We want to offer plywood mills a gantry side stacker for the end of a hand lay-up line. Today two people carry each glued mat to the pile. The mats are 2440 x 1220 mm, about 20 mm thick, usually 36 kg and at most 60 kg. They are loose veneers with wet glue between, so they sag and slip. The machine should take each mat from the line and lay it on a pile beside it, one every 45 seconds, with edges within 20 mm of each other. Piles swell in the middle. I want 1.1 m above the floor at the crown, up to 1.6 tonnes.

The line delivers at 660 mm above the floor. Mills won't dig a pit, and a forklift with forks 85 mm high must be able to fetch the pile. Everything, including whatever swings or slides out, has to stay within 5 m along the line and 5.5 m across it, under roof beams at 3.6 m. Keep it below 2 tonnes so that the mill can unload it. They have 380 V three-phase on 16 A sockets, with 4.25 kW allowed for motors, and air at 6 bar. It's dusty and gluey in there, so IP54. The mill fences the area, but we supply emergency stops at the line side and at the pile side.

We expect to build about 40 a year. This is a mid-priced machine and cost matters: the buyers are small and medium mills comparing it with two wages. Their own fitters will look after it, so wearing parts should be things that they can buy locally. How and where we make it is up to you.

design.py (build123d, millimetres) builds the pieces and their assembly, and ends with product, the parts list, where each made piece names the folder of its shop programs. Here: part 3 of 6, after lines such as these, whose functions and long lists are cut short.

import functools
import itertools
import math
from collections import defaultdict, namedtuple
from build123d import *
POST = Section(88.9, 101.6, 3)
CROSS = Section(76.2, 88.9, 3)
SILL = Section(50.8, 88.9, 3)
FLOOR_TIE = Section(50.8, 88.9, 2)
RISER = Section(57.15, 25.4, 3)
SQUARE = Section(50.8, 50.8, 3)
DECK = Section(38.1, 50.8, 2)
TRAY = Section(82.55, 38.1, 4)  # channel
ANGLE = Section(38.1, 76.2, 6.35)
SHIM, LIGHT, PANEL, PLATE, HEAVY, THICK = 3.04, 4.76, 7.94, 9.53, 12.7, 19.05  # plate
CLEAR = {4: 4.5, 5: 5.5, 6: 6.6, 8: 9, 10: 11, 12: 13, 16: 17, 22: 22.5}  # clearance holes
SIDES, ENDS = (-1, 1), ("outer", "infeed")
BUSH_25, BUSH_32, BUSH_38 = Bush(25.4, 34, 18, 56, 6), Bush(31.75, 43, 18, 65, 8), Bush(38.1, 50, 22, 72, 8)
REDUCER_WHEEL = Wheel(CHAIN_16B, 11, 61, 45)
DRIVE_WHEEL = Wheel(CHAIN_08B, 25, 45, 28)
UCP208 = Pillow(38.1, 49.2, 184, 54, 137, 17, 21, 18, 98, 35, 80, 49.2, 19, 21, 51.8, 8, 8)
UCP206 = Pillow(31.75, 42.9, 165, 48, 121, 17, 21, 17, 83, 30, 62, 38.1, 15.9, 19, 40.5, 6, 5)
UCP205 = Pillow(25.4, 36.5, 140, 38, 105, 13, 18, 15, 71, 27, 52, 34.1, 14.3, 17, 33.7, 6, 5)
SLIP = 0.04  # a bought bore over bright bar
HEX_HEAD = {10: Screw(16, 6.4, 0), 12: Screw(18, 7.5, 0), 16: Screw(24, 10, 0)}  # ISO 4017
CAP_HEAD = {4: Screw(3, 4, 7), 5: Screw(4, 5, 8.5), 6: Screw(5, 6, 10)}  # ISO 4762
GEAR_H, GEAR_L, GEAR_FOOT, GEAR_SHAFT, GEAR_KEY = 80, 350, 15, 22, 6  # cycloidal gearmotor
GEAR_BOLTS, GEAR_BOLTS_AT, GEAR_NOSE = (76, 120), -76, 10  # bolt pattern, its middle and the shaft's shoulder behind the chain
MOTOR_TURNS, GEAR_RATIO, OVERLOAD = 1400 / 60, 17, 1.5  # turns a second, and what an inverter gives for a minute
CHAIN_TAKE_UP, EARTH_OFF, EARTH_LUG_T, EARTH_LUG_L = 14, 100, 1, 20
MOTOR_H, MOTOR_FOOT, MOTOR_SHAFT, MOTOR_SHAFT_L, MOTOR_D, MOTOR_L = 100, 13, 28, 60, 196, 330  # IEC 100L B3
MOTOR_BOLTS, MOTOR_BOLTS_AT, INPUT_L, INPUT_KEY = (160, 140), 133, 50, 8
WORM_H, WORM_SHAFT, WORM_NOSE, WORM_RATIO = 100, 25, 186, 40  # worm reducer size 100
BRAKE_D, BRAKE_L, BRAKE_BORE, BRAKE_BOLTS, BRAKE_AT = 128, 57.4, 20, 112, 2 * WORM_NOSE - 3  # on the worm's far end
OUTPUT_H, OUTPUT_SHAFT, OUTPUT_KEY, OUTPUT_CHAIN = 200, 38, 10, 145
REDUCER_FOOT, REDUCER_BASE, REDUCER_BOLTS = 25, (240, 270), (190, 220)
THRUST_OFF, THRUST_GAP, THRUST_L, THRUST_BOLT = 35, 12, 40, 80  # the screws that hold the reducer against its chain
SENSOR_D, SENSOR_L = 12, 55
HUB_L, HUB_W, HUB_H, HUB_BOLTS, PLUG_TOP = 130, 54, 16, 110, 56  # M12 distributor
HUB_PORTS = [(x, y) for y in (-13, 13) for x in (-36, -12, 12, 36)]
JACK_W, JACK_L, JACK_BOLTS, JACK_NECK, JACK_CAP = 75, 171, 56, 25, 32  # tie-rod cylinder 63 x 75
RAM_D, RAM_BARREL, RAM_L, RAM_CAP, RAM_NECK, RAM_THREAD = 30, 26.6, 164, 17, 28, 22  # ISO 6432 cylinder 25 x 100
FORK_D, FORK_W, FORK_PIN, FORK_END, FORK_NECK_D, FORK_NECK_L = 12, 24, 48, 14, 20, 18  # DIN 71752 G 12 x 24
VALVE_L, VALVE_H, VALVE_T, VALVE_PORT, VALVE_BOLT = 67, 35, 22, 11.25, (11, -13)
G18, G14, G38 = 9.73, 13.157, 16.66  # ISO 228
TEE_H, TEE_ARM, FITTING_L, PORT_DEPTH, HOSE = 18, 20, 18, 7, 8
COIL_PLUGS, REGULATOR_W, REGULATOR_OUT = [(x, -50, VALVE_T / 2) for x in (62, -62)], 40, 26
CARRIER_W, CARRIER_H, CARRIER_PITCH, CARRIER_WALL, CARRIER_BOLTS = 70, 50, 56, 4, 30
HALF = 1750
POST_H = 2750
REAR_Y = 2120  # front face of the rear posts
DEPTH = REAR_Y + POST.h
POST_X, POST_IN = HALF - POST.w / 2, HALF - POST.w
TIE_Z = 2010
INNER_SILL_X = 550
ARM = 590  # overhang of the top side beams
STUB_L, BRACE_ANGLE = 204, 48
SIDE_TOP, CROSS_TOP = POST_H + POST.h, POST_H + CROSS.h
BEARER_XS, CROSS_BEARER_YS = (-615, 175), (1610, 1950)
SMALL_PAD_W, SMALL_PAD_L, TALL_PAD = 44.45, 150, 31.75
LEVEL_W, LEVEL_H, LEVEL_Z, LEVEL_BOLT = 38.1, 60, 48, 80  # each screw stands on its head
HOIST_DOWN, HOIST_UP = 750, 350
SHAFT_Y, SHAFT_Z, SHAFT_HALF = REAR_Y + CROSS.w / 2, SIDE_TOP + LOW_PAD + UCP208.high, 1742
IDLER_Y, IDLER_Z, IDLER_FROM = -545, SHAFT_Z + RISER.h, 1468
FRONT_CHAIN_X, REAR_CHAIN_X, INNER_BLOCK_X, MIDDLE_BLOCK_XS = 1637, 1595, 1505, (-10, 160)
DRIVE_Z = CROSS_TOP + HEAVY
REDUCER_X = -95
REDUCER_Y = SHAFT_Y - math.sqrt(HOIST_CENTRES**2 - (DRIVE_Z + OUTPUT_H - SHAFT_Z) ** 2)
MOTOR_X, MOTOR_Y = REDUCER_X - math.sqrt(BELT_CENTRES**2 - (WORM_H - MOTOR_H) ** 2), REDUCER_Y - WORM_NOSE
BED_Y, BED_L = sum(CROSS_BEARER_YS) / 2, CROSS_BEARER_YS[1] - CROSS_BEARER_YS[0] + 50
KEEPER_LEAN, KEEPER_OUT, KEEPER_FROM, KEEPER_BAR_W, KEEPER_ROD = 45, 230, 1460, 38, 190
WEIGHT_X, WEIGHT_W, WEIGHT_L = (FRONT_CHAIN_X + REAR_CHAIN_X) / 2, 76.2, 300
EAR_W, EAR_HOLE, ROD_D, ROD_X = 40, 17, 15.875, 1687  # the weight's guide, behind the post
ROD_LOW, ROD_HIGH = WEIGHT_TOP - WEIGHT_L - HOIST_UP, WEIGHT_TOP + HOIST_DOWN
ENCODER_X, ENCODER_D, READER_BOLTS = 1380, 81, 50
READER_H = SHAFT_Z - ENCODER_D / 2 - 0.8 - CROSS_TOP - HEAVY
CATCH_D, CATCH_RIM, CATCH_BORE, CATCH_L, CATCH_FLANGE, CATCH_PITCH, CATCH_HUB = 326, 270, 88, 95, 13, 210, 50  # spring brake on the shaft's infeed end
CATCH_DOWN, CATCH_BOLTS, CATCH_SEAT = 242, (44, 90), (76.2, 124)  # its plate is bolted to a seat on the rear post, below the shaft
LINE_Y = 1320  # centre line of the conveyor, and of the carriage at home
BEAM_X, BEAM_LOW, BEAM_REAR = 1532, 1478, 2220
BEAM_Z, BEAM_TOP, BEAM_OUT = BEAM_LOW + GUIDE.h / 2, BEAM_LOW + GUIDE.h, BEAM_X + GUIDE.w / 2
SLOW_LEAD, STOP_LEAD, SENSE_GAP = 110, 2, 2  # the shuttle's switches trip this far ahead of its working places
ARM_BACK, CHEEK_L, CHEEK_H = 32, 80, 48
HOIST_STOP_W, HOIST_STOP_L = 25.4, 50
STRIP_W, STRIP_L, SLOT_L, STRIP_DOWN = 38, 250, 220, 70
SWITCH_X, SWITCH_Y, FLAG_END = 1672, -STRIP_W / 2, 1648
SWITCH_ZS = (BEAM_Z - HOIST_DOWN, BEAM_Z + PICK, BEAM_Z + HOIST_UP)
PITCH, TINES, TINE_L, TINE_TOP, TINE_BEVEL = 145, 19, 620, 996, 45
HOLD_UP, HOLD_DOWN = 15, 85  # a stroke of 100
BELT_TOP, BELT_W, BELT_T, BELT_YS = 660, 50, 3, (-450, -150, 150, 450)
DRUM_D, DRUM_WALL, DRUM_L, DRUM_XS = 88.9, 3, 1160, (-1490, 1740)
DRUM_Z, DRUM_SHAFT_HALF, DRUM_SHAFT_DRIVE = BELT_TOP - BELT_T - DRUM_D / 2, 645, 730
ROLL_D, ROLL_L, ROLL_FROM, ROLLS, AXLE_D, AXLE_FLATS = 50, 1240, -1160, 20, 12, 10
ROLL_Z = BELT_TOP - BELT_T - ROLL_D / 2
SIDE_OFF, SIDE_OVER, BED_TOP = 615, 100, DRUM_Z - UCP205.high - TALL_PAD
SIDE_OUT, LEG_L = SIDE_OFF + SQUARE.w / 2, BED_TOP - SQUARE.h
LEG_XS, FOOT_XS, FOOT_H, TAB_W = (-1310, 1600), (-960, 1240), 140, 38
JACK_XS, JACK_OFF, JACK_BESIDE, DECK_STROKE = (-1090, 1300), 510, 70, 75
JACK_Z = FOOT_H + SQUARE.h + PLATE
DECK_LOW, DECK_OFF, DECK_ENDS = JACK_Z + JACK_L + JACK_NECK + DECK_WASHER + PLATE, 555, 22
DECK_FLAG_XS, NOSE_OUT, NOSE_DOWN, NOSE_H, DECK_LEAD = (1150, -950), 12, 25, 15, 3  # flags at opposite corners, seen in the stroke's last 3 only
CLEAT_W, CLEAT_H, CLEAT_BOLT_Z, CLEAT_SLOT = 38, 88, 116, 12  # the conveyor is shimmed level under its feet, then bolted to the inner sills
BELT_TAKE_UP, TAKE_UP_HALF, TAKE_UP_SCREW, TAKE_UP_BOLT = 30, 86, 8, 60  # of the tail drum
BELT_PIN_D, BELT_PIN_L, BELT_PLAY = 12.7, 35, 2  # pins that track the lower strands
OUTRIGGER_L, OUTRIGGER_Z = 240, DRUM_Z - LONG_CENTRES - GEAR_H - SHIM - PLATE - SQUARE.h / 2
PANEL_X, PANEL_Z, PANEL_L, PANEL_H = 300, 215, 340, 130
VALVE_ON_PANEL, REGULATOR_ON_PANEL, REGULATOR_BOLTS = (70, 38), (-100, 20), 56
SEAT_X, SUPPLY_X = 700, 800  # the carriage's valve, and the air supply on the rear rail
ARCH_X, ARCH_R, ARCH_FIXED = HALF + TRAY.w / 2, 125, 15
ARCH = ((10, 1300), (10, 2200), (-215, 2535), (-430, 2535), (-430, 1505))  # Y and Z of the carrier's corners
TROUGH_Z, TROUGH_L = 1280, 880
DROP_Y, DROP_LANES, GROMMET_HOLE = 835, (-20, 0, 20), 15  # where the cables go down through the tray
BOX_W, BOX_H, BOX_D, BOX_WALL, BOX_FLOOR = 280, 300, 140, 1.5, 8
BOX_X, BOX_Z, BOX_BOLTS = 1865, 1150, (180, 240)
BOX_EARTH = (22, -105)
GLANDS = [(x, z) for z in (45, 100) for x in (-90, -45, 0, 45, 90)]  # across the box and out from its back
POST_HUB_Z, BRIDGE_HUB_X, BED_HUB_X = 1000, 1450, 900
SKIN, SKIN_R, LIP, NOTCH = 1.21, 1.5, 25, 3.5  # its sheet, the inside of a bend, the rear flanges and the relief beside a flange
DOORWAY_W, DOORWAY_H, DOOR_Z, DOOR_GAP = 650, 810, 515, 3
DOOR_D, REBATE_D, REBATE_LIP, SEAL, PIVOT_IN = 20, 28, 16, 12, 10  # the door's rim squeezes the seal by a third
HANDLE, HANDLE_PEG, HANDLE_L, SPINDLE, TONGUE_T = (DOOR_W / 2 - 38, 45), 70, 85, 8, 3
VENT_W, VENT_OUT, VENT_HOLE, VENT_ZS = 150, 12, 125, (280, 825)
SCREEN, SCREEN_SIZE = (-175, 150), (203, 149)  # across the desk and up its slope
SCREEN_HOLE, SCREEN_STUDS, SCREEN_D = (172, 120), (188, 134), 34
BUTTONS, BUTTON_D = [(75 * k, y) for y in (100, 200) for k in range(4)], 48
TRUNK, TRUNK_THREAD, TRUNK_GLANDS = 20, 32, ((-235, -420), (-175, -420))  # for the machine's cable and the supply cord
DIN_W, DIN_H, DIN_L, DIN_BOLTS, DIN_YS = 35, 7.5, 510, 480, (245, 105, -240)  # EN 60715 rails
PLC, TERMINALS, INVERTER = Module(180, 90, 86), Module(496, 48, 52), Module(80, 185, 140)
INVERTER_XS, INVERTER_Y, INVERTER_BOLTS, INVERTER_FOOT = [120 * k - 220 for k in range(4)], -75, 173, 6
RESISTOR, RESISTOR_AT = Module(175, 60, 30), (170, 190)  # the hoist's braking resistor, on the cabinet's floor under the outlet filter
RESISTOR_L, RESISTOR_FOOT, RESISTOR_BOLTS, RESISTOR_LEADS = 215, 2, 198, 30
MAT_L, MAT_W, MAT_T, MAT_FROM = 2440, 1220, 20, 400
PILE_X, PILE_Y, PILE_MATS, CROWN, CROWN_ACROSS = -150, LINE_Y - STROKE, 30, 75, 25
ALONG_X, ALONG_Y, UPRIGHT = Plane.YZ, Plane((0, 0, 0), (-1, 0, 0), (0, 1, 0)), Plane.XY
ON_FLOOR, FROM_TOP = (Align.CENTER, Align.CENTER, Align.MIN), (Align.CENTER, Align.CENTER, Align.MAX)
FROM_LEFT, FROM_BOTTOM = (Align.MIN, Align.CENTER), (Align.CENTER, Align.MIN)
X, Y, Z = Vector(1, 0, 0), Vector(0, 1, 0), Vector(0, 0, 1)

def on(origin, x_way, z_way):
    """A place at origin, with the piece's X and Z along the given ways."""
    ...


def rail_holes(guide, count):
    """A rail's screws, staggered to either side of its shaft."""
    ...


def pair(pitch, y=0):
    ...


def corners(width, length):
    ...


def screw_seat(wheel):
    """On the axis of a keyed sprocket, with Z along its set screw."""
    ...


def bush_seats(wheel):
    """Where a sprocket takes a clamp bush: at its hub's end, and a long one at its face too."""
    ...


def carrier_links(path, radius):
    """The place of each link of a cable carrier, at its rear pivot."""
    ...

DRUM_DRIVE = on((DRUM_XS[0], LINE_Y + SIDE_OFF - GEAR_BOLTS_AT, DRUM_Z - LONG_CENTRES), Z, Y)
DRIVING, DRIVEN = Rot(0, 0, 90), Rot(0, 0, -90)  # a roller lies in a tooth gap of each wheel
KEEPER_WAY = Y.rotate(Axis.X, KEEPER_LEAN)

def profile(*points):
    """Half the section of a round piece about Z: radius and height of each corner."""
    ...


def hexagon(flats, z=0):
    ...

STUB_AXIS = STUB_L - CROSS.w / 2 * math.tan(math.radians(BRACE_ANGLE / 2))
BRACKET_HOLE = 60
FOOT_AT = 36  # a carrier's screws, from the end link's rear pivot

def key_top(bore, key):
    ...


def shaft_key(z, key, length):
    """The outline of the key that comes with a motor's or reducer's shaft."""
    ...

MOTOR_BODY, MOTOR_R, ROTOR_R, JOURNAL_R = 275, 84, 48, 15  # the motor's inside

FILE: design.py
def make_hoist_motor_cowl():
    r, lip = MOTOR_D / 2, 18 - MOTOR_BODY
    with BuildPart() as cowl:
        revolve(profile((r - 1.5, lip), (r, lip), (r, 20 - MOTOR_L), (r - 16, -MOTOR_L), (0, -MOTOR_L), (0, 1.5 - MOTOR_L), (r - 17, 1.5 - MOTOR_L), (r - 1.5, 21 - MOTOR_L)))
        with Locations((0, 0, lip - 8)), PolarLocations(MOTOR_R + 6.5, 4, start_angle=45):
            Box(13, 14, 16)
        with Locations((0, 0, -MOTOR_L)), PolarLocations(44, 16):
            Box(40, 6, 6, mode=Mode.SUBTRACT)
    return cowl.part


WORM_R, WHEEL_W = 22, 36  # worm and wheel
WHEEL_R = OUTPUT_H - WORM_H - WORM_R - 0.3


def make_reducer_case():
    """On its foot; the worm lies along Y, the output along X."""
    output, worm = Plane((0, 0, OUTPUT_H), Y, X), Plane((0, 0, WORM_H), X, -Y)
    with BuildPart() as case:
        with BuildSketch():
            RectangleRounded(240, 270, 12)
            with GridLocations(*REDUCER_BOLTS, 2, 2):
                Circle(7.5, mode=Mode.SUBTRACT)
        extrude(amount=REDUCER_FOOT)
        with BuildSketch(Plane.YZ):
            Rectangle(250, OUTPUT_H, align=FROM_BOTTOM)
            with Locations((0, OUTPUT_H)):
                Circle(125)
        extrude(amount=62, both=True)
        with Locations(output):
            Cylinder(98, 152)  # covers
            Cylinder(46, 2 * (OUTPUT_CHAIN - 15))
            with PolarLocations(66, 4):
                Box(48, 8, 190)  # ribs
        with BuildSketch(output), PolarLocations(84, 8, start_angle=22.5):
            RegularPolygon(8, 6)
        extrude(amount=83, both=True)
        with Locations(worm):
            Cylinder(56, 330)
            Cylinder(32, 2 * (WORM_NOSE - 3))
        with Locations((0, 0, OUTPUT_H + 120)):
            Cylinder(12, 50, align=ON_FLOOR)  # breather
        with Locations(output):
            Cylinder(WHEEL_R + 4, WHEEL_W + 0.2, mode=Mode.SUBTRACT)
            with Locations((0, 0, -110)):
                Cylinder(22.55, 300, align=ON_FLOOR, mode=Mode.SUBTRACT)
        with Locations(worm):
            Cylinder(WORM_R + 4, 100.2, mode=Mode.SUBTRACT)
            with Locations((0, 0, -160)):
                Cylinder(15.05, 400, align=ON_FLOOR, mode=Mode.SUBTRACT)
            Cylinder(BRAKE_BORE / 2 + 0.05, 2 * WORM_NOSE, mode=Mode.SUBTRACT)
    return case.part


def make_reducer_worm():
    with BuildPart() as worm:
        Cylinder(WORM_SHAFT / 2, INPUT_L, align=ON_FLOOR)
        Cylinder(15, WORM_NOSE + 155, align=FROM_TOP)
        Cylinder(BRAKE_BORE / 2, BRAKE_AT + 40, align=FROM_TOP)
        with Locations((0, 0, -WORM_NOSE)):
            Cylinder(WORM_R, 100)
        extrude(shaft_key(23, INPUT_KEY, 40), key_top(WORM_SHAFT, INPUT_KEY))
    return worm.part


def make_worm_brake():
    """On the reducer's rear cover: flange, dust band and magnet. Its disc is splined to the worm"""
    r, bore = BRAKE_D / 2, BRAKE_BORE / 2 + 0.05
    with BuildPart() as brake:
        revolve(profile((bore, 0), (r, 0), (r, 9), (r - 2, 9), (r - 2, 24), (r, 24), (r, BRAKE_L), (bore, BRAKE_L)))
        with Locations((0, 0, BRAKE_L)), PolarLocations(BRAKE_BOLTS / 2, 3):
            Cylinder(CAP_HEAD[6].flange / 2, CAP_HEAD[6].head, align=ON_FLOOR)
    return brake.part


def make_catch_brake():
    """On its plate, with room for the disc inside; the end cap isn't drawn"""
    r, rim, bore = CATCH_D / 2, CATCH_RIM / 2, CATCH_BORE / 2
    with BuildPart() as brake:
        revolve(profile((bore, 0), (r, 0), (r, CATCH_FLANGE), (rim, CATCH_FLANGE), (rim, CATCH_L), (bore, CATCH_L), (bore, 24.2), (117, 24.2), (117, 13.8), (bore, 13.8)))
        with Locations((0, 0, CATCH_FLANGE)), GridLocations(CATCH_PITCH, CATCH_PITCH, 2, 2):
            Hole(CLEAR[10] / 2, CATCH_FLANGE)
    return brake.part


def make_catch_brake_hub():
    # Hub and disc
    bore = BUSH_38.outside / 2
    with BuildPart() as hub:
        revolve(profile((bore, 14), (115, 14), (115, 24), (42, 24), (42, CATCH_HUB), (bore, CATCH_HUB)))
    return hub.part


def make_reducer_wheel():
    with BuildPart() as wheel:
        with Locations((0, 0, -REDUCER_WHEEL.chain.tooth / 2)):
            Cylinder(OUTPUT_SHAFT / 2, 55, align=ON_FLOOR)
            Cylinder(22.5, OUTPUT_CHAIN + 95, align=FROM_TOP)
        with Locations((0, 0, -OUTPUT_CHAIN)):
            Cylinder(WHEEL_R, WHEEL_W)
        extrude(shaft_key(18, OUTPUT_KEY, 45), key_top(OUTPUT_SHAFT, OUTPUT_KEY))
    return wheel.part


# ================================================================ bought: pneumatics
JACK_PORTS = [Plane((0, JACK_W / 2, z), X, Y) for z in (JACK_CAP / 2, JACK_L - JACK_CAP / 2)]
RAM_PORTS = [Plane((0, RAM_D / 2, z), X, Y) for z in (RAM_CAP / 2, RAM_L - RAM_CAP / 2)]
VALVE_OUTLETS = [Plane((s * VALVE_PORT, VALVE_H / 2, VALVE_T / 2), Z, Y) for s in SIDES]
VALVE_INLET = Plane((0, -VALVE_H / 2, VALVE_T / 2), Z, -Y)
REGULATOR_PORTS = [Plane((s * REGULATOR_W / 2, 0, REGULATOR_OUT), Y, s * X) for s in SIDES]


def make_deck_cylinder():
    with BuildPart() as body:
        with BuildSketch(Plane.XY, Plane.XY.offset(JACK_L - JACK_CAP)):
            RectangleRounded(JACK_W, JACK_W, 6)
        extrude(amount=JACK_CAP)
        Cylinder(34, JACK_L, align=ON_FLOOR)
        Cylinder(20, JACK_L + 18, align=ON_FLOOR)
        with GridLocations(JACK_BOLTS, JACK_BOLTS, 2, 2):
            Cylinder(4, JACK_L, align=ON_FLOOR)  # tie rods
            Hole(4, 14)
        with Locations((0, 0, JACK_CAP)):
            Cylinder(31.5, JACK_L - 2 * JACK_CAP, align=ON_FLOOR, mode=Mode.SUBTRACT)
            Cylinder(10.03, JACK_L, align=ON_FLOOR, mode=Mode.SUBTRACT)
        with Locations(*JACK_PORTS):
            Hole(G38 / 2, 14)
        with Locations((0, 26, JACK_L / 2)):
            Cylinder(3, JACK_L - JACK_CAP, mode=Mode.SUBTRACT)  # air ways
    return body.part


def make_deck_cylinder_rod():
    # Piston and rod end
    piston, shoulder = JACK_L - JACK_CAP - DECK_STROKE, JACK_L + JACK_NECK
    with BuildPart() as rod:
        revolve(profile((0, JACK_CAP), (31.47, JACK_CAP), (31.47, piston), (10, piston), (10, shoulder), (8, shoulder), (8, shoulder + 32), (0, shoulder + 32)))
    return rod.part


def make_hold_down_cylinder():
    """Its shoulder on the XY plane, the nose below."""
    with BuildPart() as body:
        Cylinder(RAM_BARREL / 2, RAM_L, align=ON_FLOOR)
        with BuildSketch(Plane.XY, Plane.XY.offset(RAM_L - RAM_CAP)):
            RectangleRounded(RAM_D, RAM_D, 8)
        extrude(amount=RAM_CAP)
        Cylinder(11, RAM_THREAD, align=FROM_TOP)
        with Locations((0, 0, RAM_CAP)):
            Cylinder(12.5, RAM_L - 2 * RAM_CAP, align=ON_FLOOR, mode=Mode.SUBTRACT)
            Cylinder(5.03, RAM_L, align=FROM_TOP, mode=Mode.SUBTRACT)
        with Locations(*RAM_PORTS):
            Hole(G18 / 2, PORT_DEPTH + 1.5)
        with Locations((0, 7.5, RAM_L / 2)):
            Cylinder(1.5, RAM_L - RAM_CAP, mode=Mode.SUBTRACT)  # air ways
    return body.part


def make_hold_down_cylinder_rod():
    top, piston, tip = RAM_L - RAM_CAP, RAM_CAP + HOLD_UP + HOLD_DOWN, -RAM_NECK - RAM_THREAD
    with BuildPart() as rod:
        revolve(profile((0, tip), (5, tip), (5, piston), (12.47, piston), (12.47, top), (0, top)))
    return rod.part


def make_fork():
    """About its pin, which lies along X."""
    with BuildPart() as fork:
        with Locations((0, 0, -FORK_END)):
            Box(FORK_W, FORK_W, FORK_END + FORK_PIN - FORK_NECK_L, align=ON_FLOOR)
        chamfer(fork.edges().filter_by(Axis.X).group_by(Axis.Z)[0], 5)
        with Locations((0, 0, FORK_PIN)):
            Cylinder(FORK_NECK_D / 2, FORK_NECK_L, align=FROM_TOP)
            Hole(FORK_D / 2, FORK_PIN - FORK_W)
        with Locations((0, 0, FORK_W)):
            Box(FORK_W / 2, FORK_W, FORK_PIN, align=FROM_TOP, mode=Mode.SUBTRACT)
        with Locations(Plane.YZ):
            Hole(FORK_D / 2 + 0.05)
    return fork.part


def make_valve(ways):
    """With a coil, an outlet and an exhaust for each way that it lets the air go."""
    with BuildPart() as valve:
        Box(VALVE_L, VALVE_H, VALVE_T, align=ON_FLOOR)
        with Locations(*[(-s * (VALVE_L / 2 + 25), 0, VALVE_T / 2) for s in SIDES[:ways]]):
            Box(50, 29, VALVE_T - 1)  # coils
        with Locations(*COIL_PLUGS[:ways]):
            Box(26, 40, VALVE_T - 2, align=(Align.CENTER, Align.MIN, Align.CENTER))
        with Locations((0, VALVE_BOLT[1])), GridLocations(2 * VALVE_BOLT[0], 0, 2, 1):
            Hole(2.15)
        with Locations(VALVE_INLET), Locations(*[(0, 2 * s * VALVE_PORT) for s in SIDES[:ways]]):
            Cone(8, 5, 20, align=ON_FLOOR)  # throttles with silencers
        with Locations(VALVE_INLET, *VALVE_OUTLETS[:ways]):
            Hole(G14 / 2, PORT_DEPTH + 3)
    return valve.part


def make_regulator():
    """On the back of its bracket, Y up."""
    with BuildPart() as regulator:
        with Locations((0, 14)):
            Box(REGULATOR_BOLTS + 14, 44, 6, align=ON_FLOOR)
        with Locations((0, 28)), GridLocations(REGULATOR_BOLTS, 0, 2, 1):
            Hole(CLEAR[4] / 2)
        with Locations((0, 0, REGULATOR_OUT)):
            Box(REGULATOR_W, REGULATOR_W, REGULATOR_W)
            Cylinder(19, 42, align=ON_FLOOR)  # gauge
        with Locations(Plane((0, 0, REGULATOR_OUT), Z, Y)):
            Cylinder(15, 62, align=ON_FLOOR)  # knob
            Cylinder(17, 85, align=FROM_TOP)  # bowl
            Cylinder(4, 98, align=FROM_TOP)
        with Locations(*REGULATOR_PORTS):
            Hole(G14 / 2, PORT_DEPTH + 3)
    return regulator.part


def make_push_in_tee(thread):
    with BuildPart() as tee:
        Cylinder(thread / 2, PORT_DEPTH, align=FROM_TOP)
        extrude(hexagon(round(thread) + 3), 6)
        Cylinder(5.5, TEE_H, align=ON_FLOOR)
        with Locations(Plane((0, 0, TEE_H), Y, X)):
            Cylinder(7, 2 * TEE_ARM)
            Hole(HOSE / 2)
        with Locations((0, 0, TEE_H)):
            Cylinder(2.5, TEE_H + PORT_DEPTH, align=FROM_TOP, mode=Mode.SUBTRACT)
    return tee.part


def make_push_in_fitting():
    with BuildPart() as fitting:
        Cylinder(G14 / 2, PORT_DEPTH, align=FROM_TOP)
        extrude(hexagon(17), 8)
        Cylinder(7, FITTING_L, align=ON_FLOOR)
        Hole(HOSE / 2)
    return fitting.part


# ================================================================ bought: electrics
def make_sensor():
    """Its face on the XY plane, the lead's outlet at the top."""
    with BuildPart() as sensor:
        Cylinder(SENSOR_D / 2, SENSOR_L - 8, align=ON_FLOOR)
        Cylinder(5, SENSOR_L, align=ON_FLOOR)
    return sensor.part


def make_distributor():
    with BuildPart() as box:
        with BuildSketch():
            RectangleRounded(HUB_L, HUB_W, 5)
            with GridLocations(HUB_BOLTS, 0, 2, 1):
                Circle(CLEAR[4] / 2, mode=Mode.SUBTRACT)
        extrude(amount=HUB_H)
        with Locations(*[(x, y, HUB_H) for x, y in HUB_PORTS]):
            Hole(6, 10)
    return box.part


def make_plug(high):
    """M12, A-coded; a low one is the cap of a spare socket."""
    with BuildPart() as plug:
        Cylinder(6, 8, align=FROM_TOP)
        Cylinder(7.5, 0.6 * high, align=ON_FLOOR)
        Cylinder(5, high, align=ON_FLOOR)
    return plug.part


REED_Z, REED_W, REED_L, CLIP_T = 132, 7, 22, 1.2  # beside the piston at the top of its stroke
REED_OUT = (RAM_BARREL + REED_W) / 2


def make_reed_switch():
    with BuildPart() as switch:
        with Locations((REED_OUT, 0)):
            Box(REED_W, REED_W, REED_L)
    return switch.part


def make_switch_clip():
    with BuildPart() as clip:
        with BuildSketch():
            for wall, mode in ((CLIP_T, Mode.ADD), (0, Mode.SUBTRACT)):
                Circle(RAM_BARREL / 2 + wall, mode=mode)
                Rectangle(RAM_BARREL / 2 + REED_W + wall, REED_W + 2 * wall, align=FROM_LEFT, mode=mode)
            Rectangle(RAM_BARREL, RAM_BARREL - 1.4, align=(Align.MAX, Align.CENTER), mode=Mode.SUBTRACT)
        extrude(amount=6, both=True)
    return clip.part


def make_earth_lug():
    with BuildPart() as ring:
        Cylinder(5, EARTH_LUG_T, align=ON_FLOOR)
        Box(EARTH_LUG_L, 4, EARTH_LUG_T, align=(Align.MAX, Align.CENTER, Align.MIN))
        with Locations(Plane((-EARTH_LUG_L, 0, 3), Y, X)):
            Cylinder(2.8, 10, align=ON_FLOOR)
        Hole(2.65)
    return ring.part


def make_grommet():
    r, t = GROMMET_HOLE / 2, TRAY.wall
    with BuildPart() as grommet:
        revolve(profile((r - 1.5, -3), (r - 0.5, -3), (r + 0.7, 0), (r, 0), (r, t), (r + 2, t), (r + 2, t + 2), (r - 1.5, t + 2)))
    return grommet.part


def make_encoder_ring():
    bore = (UCP208.bore + SLIP) / 2
    with BuildPart() as ring:
        revolve(profile((bore, -5), (ENCODER_D / 2, -5), (ENCODER_D / 2, 5), (28, 5), (28, 17), (bore, 17)))
        with Locations(Plane((0, 0, 11), Y, X)):
            Cylinder(3, ENCODER_D, align=ON_FLOOR, mode=Mode.SUBTRACT)
    return ring.part


def make_encoder_reader():
    with BuildPart() as reader:
        Box(READER_BOLTS + 14, 20, 6, align=ON_FLOOR)
        Box(30, 20, READER_H, align=ON_FLOOR)
        with GridLocations(READER_BOLTS, 0, 2, 1):
            Hole(CLEAR[4] / 2)
    return reader.part


STOP_BUTTON, CONNECTOR_L, GLAND_L, ROW_Y, ROW_H = (0, 80), 95, 19, -20, 48  # the box's fittings
CONNECTOR_SEAT = Plane((-BOX_W / 2, 0, BOX_D / 2), Y, -X)
GLAND_SEATS = [Plane((x, -BOX_H / 2, z), X, -Y) for x, z in GLANDS]


def make_terminal_box():
    """On its back, Y up."""
    with BuildPart() as box:
        with BuildSketch():
            RectangleRounded(BOX_W, BOX_H, 4)
        extrude(amount=BOX_D)
        with Locations((0, (BOX_FLOOR - BOX_WALL) / 2, BOX_WALL)):
            Box(BOX_W - 2 * BOX_WALL, BOX_H - BOX_WALL - BOX_FLOOR, BOX_D, align=ON_FLOOR, mode=Mode.SUBTRACT)
        with Locations(BOX_EARTH, *corners(*BOX_BOLTS)):
            Hole(CLEAR[5] / 2)
        with Locations(*GLAND_SEATS):
            Hole(10, BOX_FLOOR)  # M20 x 1.5
        with Locations(CONNECTOR_SEAT):
            Box(108, 35, 2 * BOX_WALL, mode=Mode.SUBTRACT)
    return box.part


def make_box_door():
    with BuildPart() as door:
        with BuildSketch():
            RectangleRounded(BOX_W, BOX_H, 4)
            with Locations(STOP_BUTTON):
                Circle(CLEAR[22] / 2, mode=Mode.SUBTRACT)
        extrude(amount=2)
        with Locations((BOX_W / 2 - 25, 0)):
            Cylinder(11, 8, align=ON_FLOOR)  # lock
    return door.part


def make_terminal_row():
    with BuildPart() as row:
        Box(250, 35, 7.5, align=ON_FLOOR)  # EN 60715 rail
        with Locations((0, 0, 7.5)), GridLocations(5.2, 0, 46, 1):
            Box(4.8, ROW_H, 38, align=ON_FLOOR)
    return row.part


def make_connector():
    """Bulkhead socket with the hood of the cabinet's cable."""
    with BuildPart() as connector:
        with BuildSketch():
            RectangleRounded(140, 43, 5)
        extrude(amount=6)
        with BuildSketch():
            RectangleRounded(120, 43, 5)
        extrude(amount=CONNECTOR_L - 20)
        extrude(hexagon(36), CONNECTOR_L)
    return connector.part


def make_gland():
    with BuildPart() as gland:
        revolve(profile((0, -BOX_FLOOR), (10, -BOX_FLOOR), (10, 0), (12, 0), (12, 15), (9, GLAND_L), (0, GLAND_L)))
        extrude(hexagon(25), 4)
        extrude(hexagon(25, 7), 7)
        Hole(5.5)
    return gland.part


def panel_unit(*head):
    """A 22 mm button or lamp: its collar on the XY plane, the contacts behind the panel."""
    with BuildPart() as unit:
        revolve(profile((0, -BUTTON_D), (10, -BUTTON_D), (10, -14), (11, -14), (11, 0), (15, 0), *head))
    return unit.part


def make_stop_button():
    return panel_unit((15, 12), (11, 12), (11, 20), (20, 20), (20, 29), (13, 35), (0, 36))


@functools.cache
def carrier_link(inset, foot=0):
    """From its rear pivot along X; an end link has a drilled foot on one side in place of the cross bars."""
    half = CARRIER_W / 2 - inset * (CARRIER_WALL - 0.5)
    with BuildPart() as link:
        with BuildSketch(Plane.XY.offset(-half), Plane.XY.offset(half - CARRIER_WALL)):
            with Locations((CARRIER_PITCH / 2, 0)):
                SlotCenterToCenter(CARRIER_PITCH - 14, CARRIER_H - 1 - inset)
                Circle(6, mode=Mode.SUBTRACT)
        extrude(amount=CARRIER_WALL)
        with Locations(*[(FOOT_AT if foot else CARRIER_PITCH / 2, s * (CARRIER_H - CARRIER_WALL) / 2) for s in ([foot] if foot else SIDES)]):
            Box(22, CARRIER_WALL, 2 * half - 1)
        if foot:
            with Locations(Plane.XZ), Locations((FOOT_AT, 0)), GridLocations(0, CARRIER_BOLTS, 1, 2):
                Hole(CLEAR[4] / 2)
    return link.part

def make_cable_carrier(path, radius, start, stop):
    # Each carrier is two lengths, one for either end
    places = carrier_links(path, radius)
    feet = {0: -1, len(places) - 1: 1}
    links = [place * carrier_link(k % 2, feet.get(k, 0)) for k, place in enumerate(places)]
    with BuildPart() as carrier:
        add(links[start:stop])
    return carrier.part


# ================================================================ bought: the cabinet's fittings
LEGEND_T = 1.5


def make_push_button():
    return panel_unit((15, 9), (13.5, 11), (12, 11), (12, 9), (11, 9), (11, 10.5), (0, 10.5))


def make_lamp():
    return panel_unit((15, 5), (14, 5), (14, 15), (11, 18), (0, 19))


def make_selector():
    with BuildPart() as selector:
        add(panel_unit((15, 9), (13.5, 11), (11, 11), (11, 15), (0, 15)))
        with BuildSketch(Plane.XY.offset(15)):
            SlotOverall(26, 9, rotation=90)
        extrude(amount=14, taper=5)
    return selector.part


def make_legend_holder():
    with BuildPart() as holder:
        with BuildSketch():
            with Locations((0, 10)):
                RectangleRounded(30, 50, 3)
            Circle(CLEAR[22] / 2, mode=Mode.SUBTRACT)
        extrude(amount=LEGEND_T)
    return holder.part


def make_touch_panel():
    with BuildPart() as panel:
        with BuildSketch():
            RectangleRounded(*SCREEN_SIZE, 5)
        extrude(amount=7)
        chamfer(panel.edges().group_by(Axis.Z)[-1], 2)
        with Locations((0, 4, 7)):
            Box(155, 87, 1.5, align=FROM_TOP, mode=Mode.SUBTRACT)  # its 7 inch glass
        Box(SCREEN_HOLE[0] - 2, SCREEN_HOLE[1] - 2, SCREEN_D, align=FROM_TOP)
        with GridLocations(*SCREEN_STUDS, 2, 2):
            Cylinder(2.5, 10, align=FROM_TOP)  # M5
    return panel.part


def make_vent(deep, blades=0):
    """A louvred filter on the outside of its wall, Y up; the filter mat isn't drawn"""
    with BuildPart() as vent:
        with BuildSketch():
            RectangleRounded(VENT_W, VENT_W, 4)
        extrude(amount=VENT_OUT, taper=5)
        with GridLocations(0, 11, 1, 11), Locations(Pos(0, 0, VENT_OUT / 2) * Rot(35, 0, 0)):
            Box(VENT_W - 16, 6, 2 * VENT_OUT, mode=Mode.SUBTRACT)
        Box(VENT_HOLE - 1, VENT_HOLE - 1, deep, align=FROM_TOP)
        with BuildSketch(Plane.XY.offset(-SKIN)):
            Rectangle(VENT_HOLE + 1.2, 30)
        extrude(amount=-4, taper=15)  # catches
        Cylinder(VENT_HOLE / 2 - 4, deep, align=FROM_TOP, mode=Mode.SUBTRACT)
        if blades:
            with Locations((0, 0, 20 - deep)):
                Cylinder(22, 30)
                with PolarLocations(40, blades):
                    Box(39, 2, 26, rotation=(45, 0, 0))
    return vent.part


def make_door_handle():
    """Its plate on the door, Y up; the lever lies level when the door is shut."""
    with BuildPart() as handle:
        with BuildSketch(), Locations((0, -HANDLE_PEG / 2)):
            SlotOverall(HANDLE_PEG + 45, 30, rotation=90)
        extrude(amount=8, taper=10)
        Cylinder(10, 32, align=ON_FLOOR)
        with BuildSketch(Plane.XY.offset(32)), Locations((10 - HANDLE_L / 2, 0)):
            SlotOverall(HANDLE_L, 20)
        extrude(amount=9, taper=10)
        with Locations((0, -0.7 * HANDLE_PEG)):
            Cylinder(8, 11, align=ON_FLOOR)  # lock
        with Locations((0, -HANDLE_PEG)):
            Cylinder(3, 4, align=FROM_TOP)
        Cylinder(11, 14, align=FROM_TOP)
        Cylinder(7, REBATE_D + SKIN, align=FROM_TOP)
        Box(SPINDLE, SPINDLE, REBATE_D + SKIN + TONGUE_T, align=FROM_TOP)
    return handle.part


def make_door_tongue():
    with BuildPart() as tongue:
        with BuildSketch():
            with Locations((13, 0)):
                RectangleRounded(50, 20, 6)
            Rectangle(SPINDLE + 0.2, SPINDLE + 0.2, mode=Mode.SUBTRACT)
        extrude(amount=-TONGUE_T)
    return tongue.part


def make_door_seal():
    with BuildPart() as seal:
        with BuildSketch():
            for inset, mode in ((SKIN_R, Mode.ADD), (SKIN_R + SEAL, Mode.SUBTRACT)):
                Rectangle(DOORWAY_W - 2 * inset, DOORWAY_H - 2 * inset, mode=mode)
        extrude(amount=SEAL)
    return seal.part


def make_earth_stud():
    with BuildPart() as stud:
        Cylinder(3.25, 1, align=ON_FLOOR)
        Cylinder(2.5, 12, align=ON_FLOOR)
    return stud.part


def make_din_rail():
    with BuildPart() as rail:
        with BuildSketch(ALONG_X):
            Rectangle(27, DIN_H, align=FROM_BOTTOM)
            with Locations((0, DIN_H - 1)):
                Rectangle(DIN_W, 1, align=FROM_BOTTOM)
            with Locations((0, 1)):
                Rectangle(25, DIN_H, align=FROM_BOTTOM, mode=Mode.SUBTRACT)
        extrude(amount=DIN_L / 2, both=True)
        with Locations(*pair(DIN_BOLTS)):
            Hole(CLEAR[4] / 2)
    return rail.part


def make_module(size):
    """Switchgear, over the foot of the rail that it clips on."""
    with BuildPart() as module:
        with BuildSketch(ALONG_X):
            with Locations((0, 3)):
                Rectangle(size.h, 0.7 * size.deep, align=FROM_BOTTOM)
                Rectangle(0.55 * size.h, size.deep - 3, align=FROM_BOTTOM)
            Rectangle(DIN_W - 1.2, DIN_H, align=FROM_BOTTOM, mode=Mode.SUBTRACT)
            with Locations((0, DIN_H - 1)):
                Rectangle(DIN_W, 1, align=FROM_BOTTOM, mode=Mode.SUBTRACT)
        extrude(amount=size.w / 2, both=True)
    return module.part


def make_inverter():
    with BuildPart() as inverter:
        Box(*INVERTER, align=ON_FLOOR)
        with Locations((0, 35, INVERTER.deep)):
            Box(56, 70, 4)  # keypad
        with Locations((0, 0, INVERTER_FOOT)), GridLocations(0, INVERTER_BOLTS, 1, 2):
            Box(14, 14, INVERTER.deep, align=ON_FLOOR, mode=Mode.SUBTRACT)
            Hole(CLEAR[4] / 2)
    return inverter.part


def make_braking_resistor():
    with BuildPart() as resistor:
        Box(*RESISTOR, align=ON_FLOOR)
        Box(RESISTOR_L, RESISTOR.h, RESISTOR_FOOT, align=ON_FLOOR)
        with Locations(*pair(RESISTOR_BOLTS)):
            Hole(CLEAR[5] / 2)
    return resistor.part


def make_trunk_gland():
    with BuildPart() as gland:
        revolve(profile((0, -11), (TRUNK_THREAD / 2, -11), (TRUNK_THREAD / 2, 0), (20, 0), (20, 2), (17, 2), (17, 29), (13, 35), (0, 35)))
        extrude(hexagon(36), 7)
        extrude(hexagon(36, 13), 13)
        Hole(TRUNK / 2)
    return gland.part


MAINS_PLUG_D, MAINS_PLUG_L = 66, 135  # IEC 60309, 16 A, five poles


def make_supply_plug():
    """From its cord along Z."""
    r, end = MAINS_PLUG_D / 2, MAINS_PLUG_L
    with BuildPart() as body:
        revolve(profile((0, 0), (17, 0), (19, 25), (r, 45), (r, end - 37), (28, end - 37), (28, end), (25, end), (25, end - 37), (0, end - 37)))
        with Locations((0, 0, end - 37)), PolarLocations(13.25, 5):
            Cylinder(2.5, 35, align=ON_FLOOR)
    return body.part


# ================================================================ work
def make_mat():
    with BuildPart() as mat:
        Box(MAT_L, MAT_W, MAT_T, align=ON_FLOOR)
    return mat.part


def crowned(plane, length, low, high, extra=0):
    """A pile's section between two heights at its ends; wet veneer swells most in the middle."""
    swell = 1 + CROWN / (PILE_MATS * MAT_T)
    with BuildSketch(plane) as outline:
        with BuildLine():
            if low:
                ThreePointArc((-length / 2, low), (0, low * swell), (length / 2, low))
            else:
                Line((-length / 2, 0), (length / 2, 0))
            ThreePointArc((-length / 2, high + extra), (0, high * swell + extra), (length / 2, high + extra))
            for s in SIDES:
                Line((s * length / 2, low), (s * length / 2, high + extra))
        make_face()
    return outline.sketch


def make_pile():
    top = PILE_MATS * MAT_T
    stray = [Plane((7 * k % 17 - 8, 5 * k % 13 - 6, 0), X, -Y) for k in range(PILE_MATS - 1)]  # no two mats lie quite alike
    mats = [crowned(plane, MAT_L, k * MAT_T, (k + 0.8) * MAT_T) for k, plane in enumerate(stray)]
    cover = [crowned(Plane.XZ.offset(s * MAT_W / 2), MAT_L, top - MAT_T, top, 0 if s else CROWN_ACROSS) for s in (-1, 0, 1)]
    with BuildPart() as pile:
        extrude(crowned(Plane.XZ, MAT_L - 50, 0, top - MAT_T / 2), MAT_W / 2 - 25, both=True)
        for mat in mats:
            extrude(mat, MAT_W / 2, dir=Y, both=True)
        loft(cover)
    return pile.part


# ================================================================ layout
layout, bodies = defaultdict(list), defaultdict(list, frame=[])
joins, joints, stops, couples, drives, weldments = [], [], [], [], [], []
outlets = {}  # where each electric or air part takes its lead


def lay(piece, body, place):
    layout[piece].append(place)
    bodies[body].append(f"{piece}-{len(layout[piece])}")
    return bodies[body][-1]


def z_of(place):
    return Plane(place).z_dir


def spots(place, points, z=0):
    return [place * Pos(x, y, z) for x, y in points]


def both(x, y, z):
    return [Pos(s * x, y, z) for s in SIDES]


def lying(x, y, z):
    """Level plates at both ends of the machine, X outward."""
    return [on((s * x, y, z), s * X, Z) for s in SIDES]


def standing(x, y, z):
    """Upright plates at both ends of the machine, X outward and Y up."""
    return [on((s * x, y, z), s * X, -s * Y) for s in SIDES]


def block_at(origin, collar, up=Z):
    return on(origin, collar.cross(up), up)


def joint(name, kind, parent, at, axis, moves=None, **more):
    joints.append({"name": name, "type": kind, "on": parent, "moves": moves or name, "at": list(at), "axis": list(axis), **more})


def motor_drive(axis, by, watts, efficiency, speed, turns=False):
    rated = watts * efficiency / (math.radians(speed) if turns else speed / 1000)
    drives.append({"joint": axis, "by": by, "rated": round(rated), "peak": round(OVERLOAD * rated), "speed": round(speed), "brake": True})


GEAR_TURNS = MOTOR_TURNS / GEAR_RATIO
UNDER = Rot(180, 0, 0)


class Stage:
    """Pieces in the order of their fitting. Each comes along its own Z unless a way is given."""

    def __init__(self, name, body):
        self.name, self.body, self.steps, self.copies = name, body, [], []

    def put(self, copies, way, travel):
        self.steps.append({"put": copies, "from": [round(v, 6) for v in way], "travel": travel})

    def lead(self, copies, *moves):
        self.steps.append({"put": copies, "path": [[round(v, 6) for v in move] for move in moves]})

    def fit(self, piece, places, way=None, travel=60, body=None):
        copies, ways = [lay(piece, body or self.body, place) for place in places], defaultdict(list)
        for copy, place in zip(copies, places):
            ways[tuple(round(v, 6) for v in (z_of(place) if way is None else way))].append(copy)
        for way, some in ways.items():
            self.put(some, way, travel)
        self.copies += copies
        return copies

    def fit_unit(self, way, travel, *parts):
        copies = [lay(*part) for part in parts]
        self.put(copies, way, travel)
        return copies

    def wind(self, *parts):
        copies = [lay(*part) for part in parts]
        self.steps.append({"put": copies, "in_place": "threaded"})
        return copies

    def weld(self, *taken):
        weldments.append([*self.copies, *taken])

    def take(self, stage, *moves):
        """What was built aside comes in; the moves lead from its place outward."""
        self.steps.append({"group": stage.name, "steps": stage.steps})
        self.lead(["@" + stage.name], *moves)

    def pillow_block(self, size, place, turning, way, travel):
        name = {UCP208: "Large", UCP206: "Shuttle", UCP205: "Small"}[size]
        self.fit_unit(way, travel, ("Comb pillow block" if turning == "comb shaft" else f"{name} pillow block", self.body, place), (f"{name} inner ring", turning, place))
        screw = lay(f"Set screw M{size.grub}", turning, place * Pos(0, size.ring - size.short - size.end, size.bore / 2 + size.grub))
        self.lead([screw], z_of(place) * ((size.rim - size.bore) / 2 + 0.5), Plane(place).y_dir * 8, z_of(place) * 60)

    def bolt_down(self, size, places, travel=32, length=30):
        bolt = f"Flange bolt M{10 if size is UCP205 else 12}x{length}"
        self.fit(bolt, [at for place in places for at in spots(place, pair(size.bolts), size.foot - size.high)], travel=travel)

    def clamped(self, piece, wheel, place, turning, way, travel):
        name, seats = f"Clamp bush {wheel.bush.bore:.0f}", [place * seat for seat in bush_seats(wheel)]
        bushes = self.fit(name, [at for at in seats if z_of(at).dot(way) < 0], way, travel, turning)
        (sprocket,) = self.fit(piece, [place], way, travel, turning)
        bushes += self.fit(name, [at for at in seats if z_of(at).dot(way) > 0], way, travel, turning)
        joins.extend([bush, held, "clamp"] for bush in bushes for held in (bodies[turning][0], sprocket))
        return sprocket

    def keyed(self, piece, wheel, bore, key, place, turning, way=None, travel=60):
        screw = min(key, 8)
        (sprocket,) = self.fit(piece, [place], way, travel, turning)
        self.fit(f"Set screw M{screw}", [place * screw_seat(wheel) * Pos(0, 0, key_top(bore, key) + screw)], travel=16, body=turning)
        return sprocket

    def gearmotor(self, name, kind, drive, chain, driven, follows, shim=0):
        """With its sprocket and chain."""
        seat = on(drive.position, Z.cross(z_of(drive)), z_of(drive))
        bench = Stage(name + " unit", self.body)
        unit = bench.fit_unit(Z, 60, (f"{kind} gearmotor", self.body, seat), (f"{kind} gearmotor shaft", name, drive * DRIVING))
        sprocket = bench.keyed("Gearmotor sprocket", DRIVE_WHEEL, GEAR_SHAFT, GEAR_KEY, drive * DRIVING, name)
        self.take(bench, Z * 60)
        plate = gearmotor_seat(drive, shim)
        for foot in spots(plate, corners(*GEAR_BOLTS)):
            self.fit("Flange bolt M10x40", [foot * Pos(0, 0, GEAR_FOOT + shim)], travel=160)
            self.fit("Lock nut M10", [foot * Pos(0, 0, -PLATE) * UNDER])
        self.earth(name, plate * Pos(0, EARTH_OFF))
        joint(name, "hinge", self.body, drive.position, z_of(drive))
        couples.append({"follows": name, "drive": follows, "between": [sprocket, driven], "belt": self.wind((chain, self.body, drive))[0]})
        outlets[name] = seat
        return unit

    def earth(self, name, place):
        self.fit("Earth lug", [place], travel=BOX_D)
        self.fit("Cap screw M5x8", [place * Pos(0, 0, EARTH_LUG_T)], travel=BOX_D)
        outlets[name + " earth"] = place * Pos(-EARTH_LUG_L, 0, 3)

    def stud_earth(self, name, stud):
        self.fit("Earth lug", [stud * Pos(0, 0, 1)])
        self.fit("Nut M5", [stud * Pos(0, 0, 1 + EARTH_LUG_T)])
        outlets[name + " earth"] = stud * Pos(-EARTH_LUG_L, 0, 4)

    def track_rollers(self, name, size, places, thick, nut_way=-Z):
        for place in places:
            ring = f"{name.lower()} roller {len(layout[name + ' roller']) + 1}"
            self.fit_unit(z_of(place), size.long + 2, (f"{name} roller stud", self.body, place), (f"{name} roller", ring, place))
            self.lead([lay(f"{name} roller nut", self.body, place * Pos(0, 0, -thick) * UNDER)], z_of(place) * (thick - size.long - 1), nut_way * 100)
            joint(ring, "hinge", self.body, (place * Pos(0, 0, size.wide / 2)).position, z_of(place))

    def sensor(self, name, piece, plate, thick, out):
        """Through a plate whose front is the XY plane of the given place; its face stands out in front."""
        self.fit(piece, [plate * Pos(0, 0, -out)], travel=out + 8)
        self.fit("Sensor nut", [plate * UNDER], travel=out + 1)
        self.fit("Sensor nut", [plate * Pos(0, 0, thick)], travel=SENSOR_L - out - thick + 1)
        outlets[name] = (plate * Pos(0, 0, SENSOR_L - out)).position

    def bracket_sensor(self, name, bracket, out=ANGLE.w - ANGLE.wall, piece="Proximity switch"):
        self.sensor(name, piece, bracket * on((ANGLE.wall, BRACKET_HOLE, 0), Y, -X), ANGLE.wall, out)

    def distributor(self, name, place, used=3):
        self.fit("Distributor", [place])
        self.fit("Cap screw M4x20", spots(place, pair(HUB_BOLTS), HUB_H))
        sockets = spots(place, HUB_PORTS, HUB_H)
        self.fit("Sensor plug", sockets[:used])
        self.fit("Socket cap", sockets[used:])
        outlets[name] = place

    def regulator(self, piece, place, *fittings):
        self.fit(piece, [place])
        self.fit("Cap screw M4x12", spots(place, pair(REGULATOR_BOLTS, 28), 6))
        for fitting, port in zip(fittings, REGULATOR_PORTS):
            self.fit(fitting, [place * Location(port)], travel=12)
        outlets[piece.lower()] = place

    def valve(self, name, place, piece="Valve", fitting="Valve tee", ways=2):
        self.fit(piece, [place])
        self.fit("Cap screw M4x30", spots(place, pair(2 * VALVE_BOLT[0], VALVE_BOLT[1]), VALVE_T))
        self.fit(fitting, [place * Location(port) for port in VALVE_OUTLETS[:ways]], travel=12)
        self.fit("Push-in fitting", [place * Location(VALVE_INLET)], travel=12)
        outlets[name] = place

    def rails(self, piece, guide, count, places):
        self.fit(piece, places)
        self.fit(f"Cap screw M{guide.screw}x12", [at for place in places for at in spots(place, rail_holes(guide, count), guide.foot)])


def gearmotor_seat(drive, shim=0):
    return on(drive.position + z_of(drive) * GEAR_BOLTS_AT - Z * (GEAR_H + shim), z_of(drive), Z)


def under(size, blocks):
    return [place * Pos(0, 0, -size.high) for place in blocks]


# ---------------------------------------------------------------- portal
stacker, portal = Stage("stacker", "frame"), Stage("portal", "frame")
ARM_YS = {1: POST.h - ARM_BACK, -1: REAR_Y + ARM_BACK}  # by the way that leads from the post into the portal
outer_blocks, inner_blocks, tip_outer, tip_inner = ([block_at((s * x, y, z), s * way * X) for s in SIDES] for y, z in ((SHAFT_Y, SHAFT_Z), (IDLER_Y, IDLER_Z)) for x, way in ((POST_X, 1), (INNER_BLOCK_X, -1)))
middle_blocks = [block_at((x, SHAFT_Y, SHAFT_Z), s * X) for s, x in zip(SIDES, MIDDLE_BLOCK_XS)]
keepers = [on((s * WEIGHT_X, SHAFT_Y, SHAFT_Z), s * X, KEEPER_WAY) for s in SIDES]
levellers = [at for y in (-LEVEL_W / 2, DEPTH + LEVEL_W / 2) for at in both(POST_IN, y, 0)]
rod_lugs = [on((s * ROD_X, DEPTH, z), Y, Z) for s in SIDES for z in (ROD_LOW - HEAVY / 2, ROD_HIGH + HEAVY / 2)]
strips = [on((SWITCH_X, SWITCH_Y, z - STRIP_DOWN), Z, X) for z in SWITCH_ZS]
box_at, reader_at = on((BOX_X, DEPTH + PANEL, BOX_Z), -X, Y), Pos(ENCODER_X, SHAFT_Y, CROSS_TOP + HEAVY)
thrusts = [on((REDUCER_X + s * THRUST_OFF, REDUCER_Y + REDUCER_BASE[1] / 2, DRIVE_Z + LEVEL_W / 2), X, Y) for s in SIDES]
cleats = [on((s * INNER_SILL_X, LINE_Y - SIDE_OUT, CLEAT_BOLT_Z), X, -Y) for s in SIDES]
catch_at = on((HALF + THICK + HEAVY, SHAFT_Y, SHAFT_Z), Y, X)

portal.fit("Long sill", [Pos(0, SILL.w / 2, SILL.h / 2)])
portal.fit("Post", [Pos(-POST_X, POST.h / 2, 0)], -X)
portal.fit("Switch post", [Pos(POST_X, POST.h / 2, 0)], X)
portal.fit("Side sill", both(HALF - SILL.w / 2, POST.h, SILL.h / 2), Y)
portal.fit("Inner sill", both(INNER_SILL_X, SILL.w, SILL.h / 2), Y)
portal.fit("Tie", both(POST_X, POST.h, TIE_Z), Y)
portal.fit("Post", both(POST_X, REAR_Y + POST.h / 2, 0), Y)
portal.fit("Long sill", [Pos(0, DEPTH - SILL.w / 2, SILL.h / 2)], Y)
portal.fit("Top side beam", both(POST_X, LIGHT - ARM, POST_H + POST.h / 2))
portal.fit("Top beam cap", [on((s * POST_X, y, POST_H + POST.h / 2), X, way) for s in SIDES for y, way in ((LIGHT - ARM, -Y), (DEPTH - LIGHT, Y))])
portal.fit("Top cross beam", [Pos(0, y, POST_H + CROSS.h / 2) for y in (CROSS.w / 2, SHAFT_Y)], travel=110)
stubs = [on((s * POST_IN, CROSS.w / 2 - ARM, POST_H + CROSS.h / 2), -s * X, -s * Z) for s in SIDES]
portal.fit("Tip stub", stubs, Z, 110)
portal.fit("Tip brace", [stub * Pos(STUB_AXIS, 0, 0) * Rot(0, 0, BRACE_ANGLE) for stub in stubs], Z, 110)
portal.fit("Bearer", [Pos(x, CROSS.w, POST_H + SILL.h / 2) for x in BEARER_XS], travel=110)
portal.fit("Cross bearer", [Pos(BEARER_XS[0] + SILL.w / 2, y, POST_H + SILL.h / 2) for y in CROSS_BEARER_YS], travel=110)
portal.fit("Reducer bed", [Pos(REDUCER_X, BED_Y, CROSS_TOP)])
portal.fit("Motor bed", [Pos(MOTOR_X, BED_Y, CROSS_TOP)])
portal.fit("Idler riser", both(POST_X, IDLER_Y, SIDE_TOP + RISER.h / 2) + both(INNER_BLOCK_X, IDLER_Y, CROSS_TOP + RISER.h / 2))
portal.fit("Low pad", under(UCP208, outer_blocks + tip_outer))
portal.fit("High pad", under(UCP208, inner_blocks + middle_blocks + tip_inner))
portal.fit("Levelling block", [at * Pos(0, 0, LEVEL_Z) for at in levellers])
portal.fit("Screw block", [at * Pos(0, 0, THRUST_GAP) for at in thrusts], Z)
hoist_stops = portal.fit("Hoist stop", [at for z in (BEAM_LOW - HOIST_DOWN - HOIST_STOP_L, BEAM_TOP + HOIST_UP) for y in ARM_YS.values() for at in both(POST_IN - HOIST_STOP_W / 2, y, z)], -Y, 100)
portal.fit("Keeper leg", [on((s * (x + LIGHT / 2), SHAFT_Y, SHAFT_Z), Y, X) for s in SIDES for x in (KEEPER_FROM, HALF)], Y)
portal.fit("Keeper bar", [at * Pos(0, 0, KEEPER_OUT) for at in keepers])
portal.fit("Rod lug", rod_lugs, Y)
portal.fit("Reader pad", [reader_at * Pos(0, 0, -HEAVY)])
portal.fit("Slotted strip", strips, -Y)
portal.fit("Carrier trough", [on((ARCH_X, ARCH[0][0] + CARRIER_H / 2 + TRAY.wall, TROUGH_Z), -X, Z)], X)
portal.fit("Box plate", [box_at])
portal.fit("Catch seat", [catch_at * Pos(0, -CATCH_DOWN, -HEAVY - THICK)])
portal.fit("Sill tab", [at * Pos(0, FLOOR_TIE.h - CLEAT_BOLT_Z) * Rot(0, 0, 90) for at in cleats], Z)
portal.weld()
portal.fit("Levelling screw", [at * Pos(0, 0, HEX_HEAD[16].head) * UNDER for at in levellers], travel=LEVEL_BOLT)
stacker.take(portal, Z * 100)

# ---------------------------------------------------------------- conveyor and pin deck
conveyor = Stage("conveyor", "frame")
BED_YS = [LINE_Y + e * SIDE_OFF for e in SIDES]
LOW_Z, SIDE_Z = FOOT_H + SQUARE.h / 2, BED_TOP - SQUARE.h / 2
drum_blocks = [[block_at((x, LINE_Y + e * SIDE_OFF, DRUM_Z), e * Y) for e in SIDES] for x in DRUM_XS]
jacks = [on((x, LINE_Y + e * JACK_OFF, JACK_Z), -e * X, Z) for x in JACK_XS for e in SIDES]
rolls = [Pos(ROLL_FROM + k * PITCH, LINE_Y, ROLL_Z) for k in range(ROLLS)]
panel_at, bed_hub_at = (on((x, LINE_Y - SIDE_OUT - t, PANEL_Z), X, -Y) for x, t in ((PANEL_X, PANEL), (BED_HUB_X, LIGHT)))
take_ups = [Pos(DRUM_XS[1], y, BED_TOP + TALL_PAD) for y in BED_YS]
mat_bracket = on((LEG_XS[0] + SQUARE.w / 2, LINE_Y - 300, BED_TOP - 38), Z, Y)
supply_at = on((SUPPLY_X, LINE_Y + SIDE_OUT + PANEL, PANEL_Z), -X, Y)
deck_strips = [on((x, y, LEG_L - STRIP_L / 2), Z, e * Y) for x, y, e in zip(DECK_FLAG_XS, BED_YS, SIDES)]

conveyor.fit("Conveyor cross tube", [Pos(LEG_XS[0], LINE_Y, LOW_Z)])
conveyor.fit("Conveyor leg", [Pos(LEG_XS[0], y, 0) for y in BED_YS], -X)
conveyor.fit("Conveyor low rail", [Pos(LEG_XS[0] + SQUARE.w / 2, y, LOW_Z) for y in BED_YS], X)
conveyor.fit("Conveyor leg", [Pos(LEG_XS[1], y, 0) for y in BED_YS], X)
conveyor.fit("Conveyor foot", [Pos(x, y, 0) for x in FOOT_XS for y in BED_YS], Y)
conveyor.fit("Conveyor cross tube", [Pos(x, LINE_Y, LOW_Z) for x in (JACK_XS[0] + JACK_BESIDE, JACK_XS[1] + JACK_BESIDE, LEG_XS[1])], travel=LEG_L)
conveyor.fit("Cylinder plate", [on((x, LINE_Y + e * JACK_OFF, JACK_Z - PLATE / 2), X, e * Z) for x in JACK_XS for e in SIDES], Z)
conveyor.fit("Outrigger", [Pos(LEG_XS[0] - SQUARE.w / 2, BED_YS[1], OUTRIGGER_Z)], -X)
conveyor.fit("Gearmotor plate", [gearmotor_seat(DRUM_DRIVE, SHIM)])
conveyor.fit("Conveyor side", [Pos(DRUM_XS[0] - SIDE_OVER, y, SIDE_Z) for y in BED_YS])
conveyor.fit("Conveyor cross tube", [Pos(x, LINE_Y, SIDE_Z) for x in LEG_XS])
conveyor.fit("Drum gusset", [on((LEG_XS[0] - SQUARE.w / 2, y, LEG_L), -X, Y) for y in BED_YS])
conveyor.fit("Tall pad", under(UCP205, drum_blocks[0]))
conveyor.fit("Take-up post", [at * on((-TAKE_UP_HALF, 0, -TALL_PAD), Z, -X) for at in take_ups], Z)
conveyor.fit("Take-up spacer", [at * Pos(TAKE_UP_HALF + HEAVY / 2, 0, -TALL_PAD) for at in take_ups])
conveyor.fit("Take-up plate", take_ups)
conveyor.fit("Belt guide pin", [Pos(x, LINE_Y + y + e * ((BELT_W + BELT_PIN_D) / 2 + BELT_PLAY), BED_TOP) for x in LEG_XS for y in BELT_YS for e in SIDES])
tabs = conveyor.fit("Roller tab", [on(at.position + e * Y * (SIDE_OUT + LIGHT / 2), -e * X, e * Y) for at in rolls for e in SIDES])
conveyor.fit("Valve panel", [panel_at, supply_at])
conveyor.fit("Distributor plate", [bed_hub_at])
conveyor.fit("Sensor bracket", [mat_bracket], -Z)
conveyor.fit("Slotted strip", deck_strips)
conveyor.fit("Conveyor cleat", cleats)
conveyor.weld()
conveyor.fit("Nut bar", [at * Pos(0, 0, -PLATE) for at in take_ups], Y)
conveyor.fit("Nut M10", [at * on((-TAKE_UP_HALF - HEAVY, 0, TAKE_UP_SCREW), Y, -X) for at in take_ups])
conveyor.fit("Take-up screw", [at * on((-UCP205.long / 2 - TAKE_UP_BOLT, 0, TAKE_UP_SCREW), Y, -X) for at in take_ups])
conveyor.bracket_sensor("mat photocell", mat_bracket, piece="Photocell")
DOWN_Z, UP_Z = DECK_LOW - NOSE_DOWN - NOSE_H + DECK_LEAD, DECK_LOW - NOSE_DOWN + DECK_STROKE - DECK_LEAD
for name, strip, z in (("down switch", deck_strips[0], DOWN_Z), ("front up switch", deck_strips[0], UP_Z), ("rear up switch", deck_strips[1], UP_Z)):
    conveyor.sensor(name, "Proximity switch", strip * Pos(z - strip.position.Z, 0), PLATE, SIDE_OFF - DECK_OFF - DECK.w / 2 - NOSE_OUT - SENSE_GAP)
conveyor.distributor("bed distributor", bed_hub_at, 7)
conveyor.valve("deck valve", panel_at * Pos(*VALVE_ON_PANEL))
conveyor.valve("dump valve", supply_at * Pos(*VALVE_ON_PANEL), "Dump valve", "Push-in fitting", 1)
conveyor.regulator("Regulator", supply_at * Pos(*REGULATOR_ON_PANEL), "Push-in fitting", "Push-in fitting")
conveyor.regulator("Hold-down regulator", panel_at * Pos(*REGULATOR_ON_PANEL), "Push-in fitting", "Valve tee")
jack_units = [conveyor.fit_unit(Z, 60, ("Deck cylinder", "frame", at), ("Deck cylinder rod", "deck", at)) for at in jacks]
conveyor.fit("Flange bolt M8x20", [at for jack in jacks for at in spots(jack * UNDER, corners(JACK_BOLTS, JACK_BOLTS), PLATE)])

deck = Stage("pin deck", "deck")
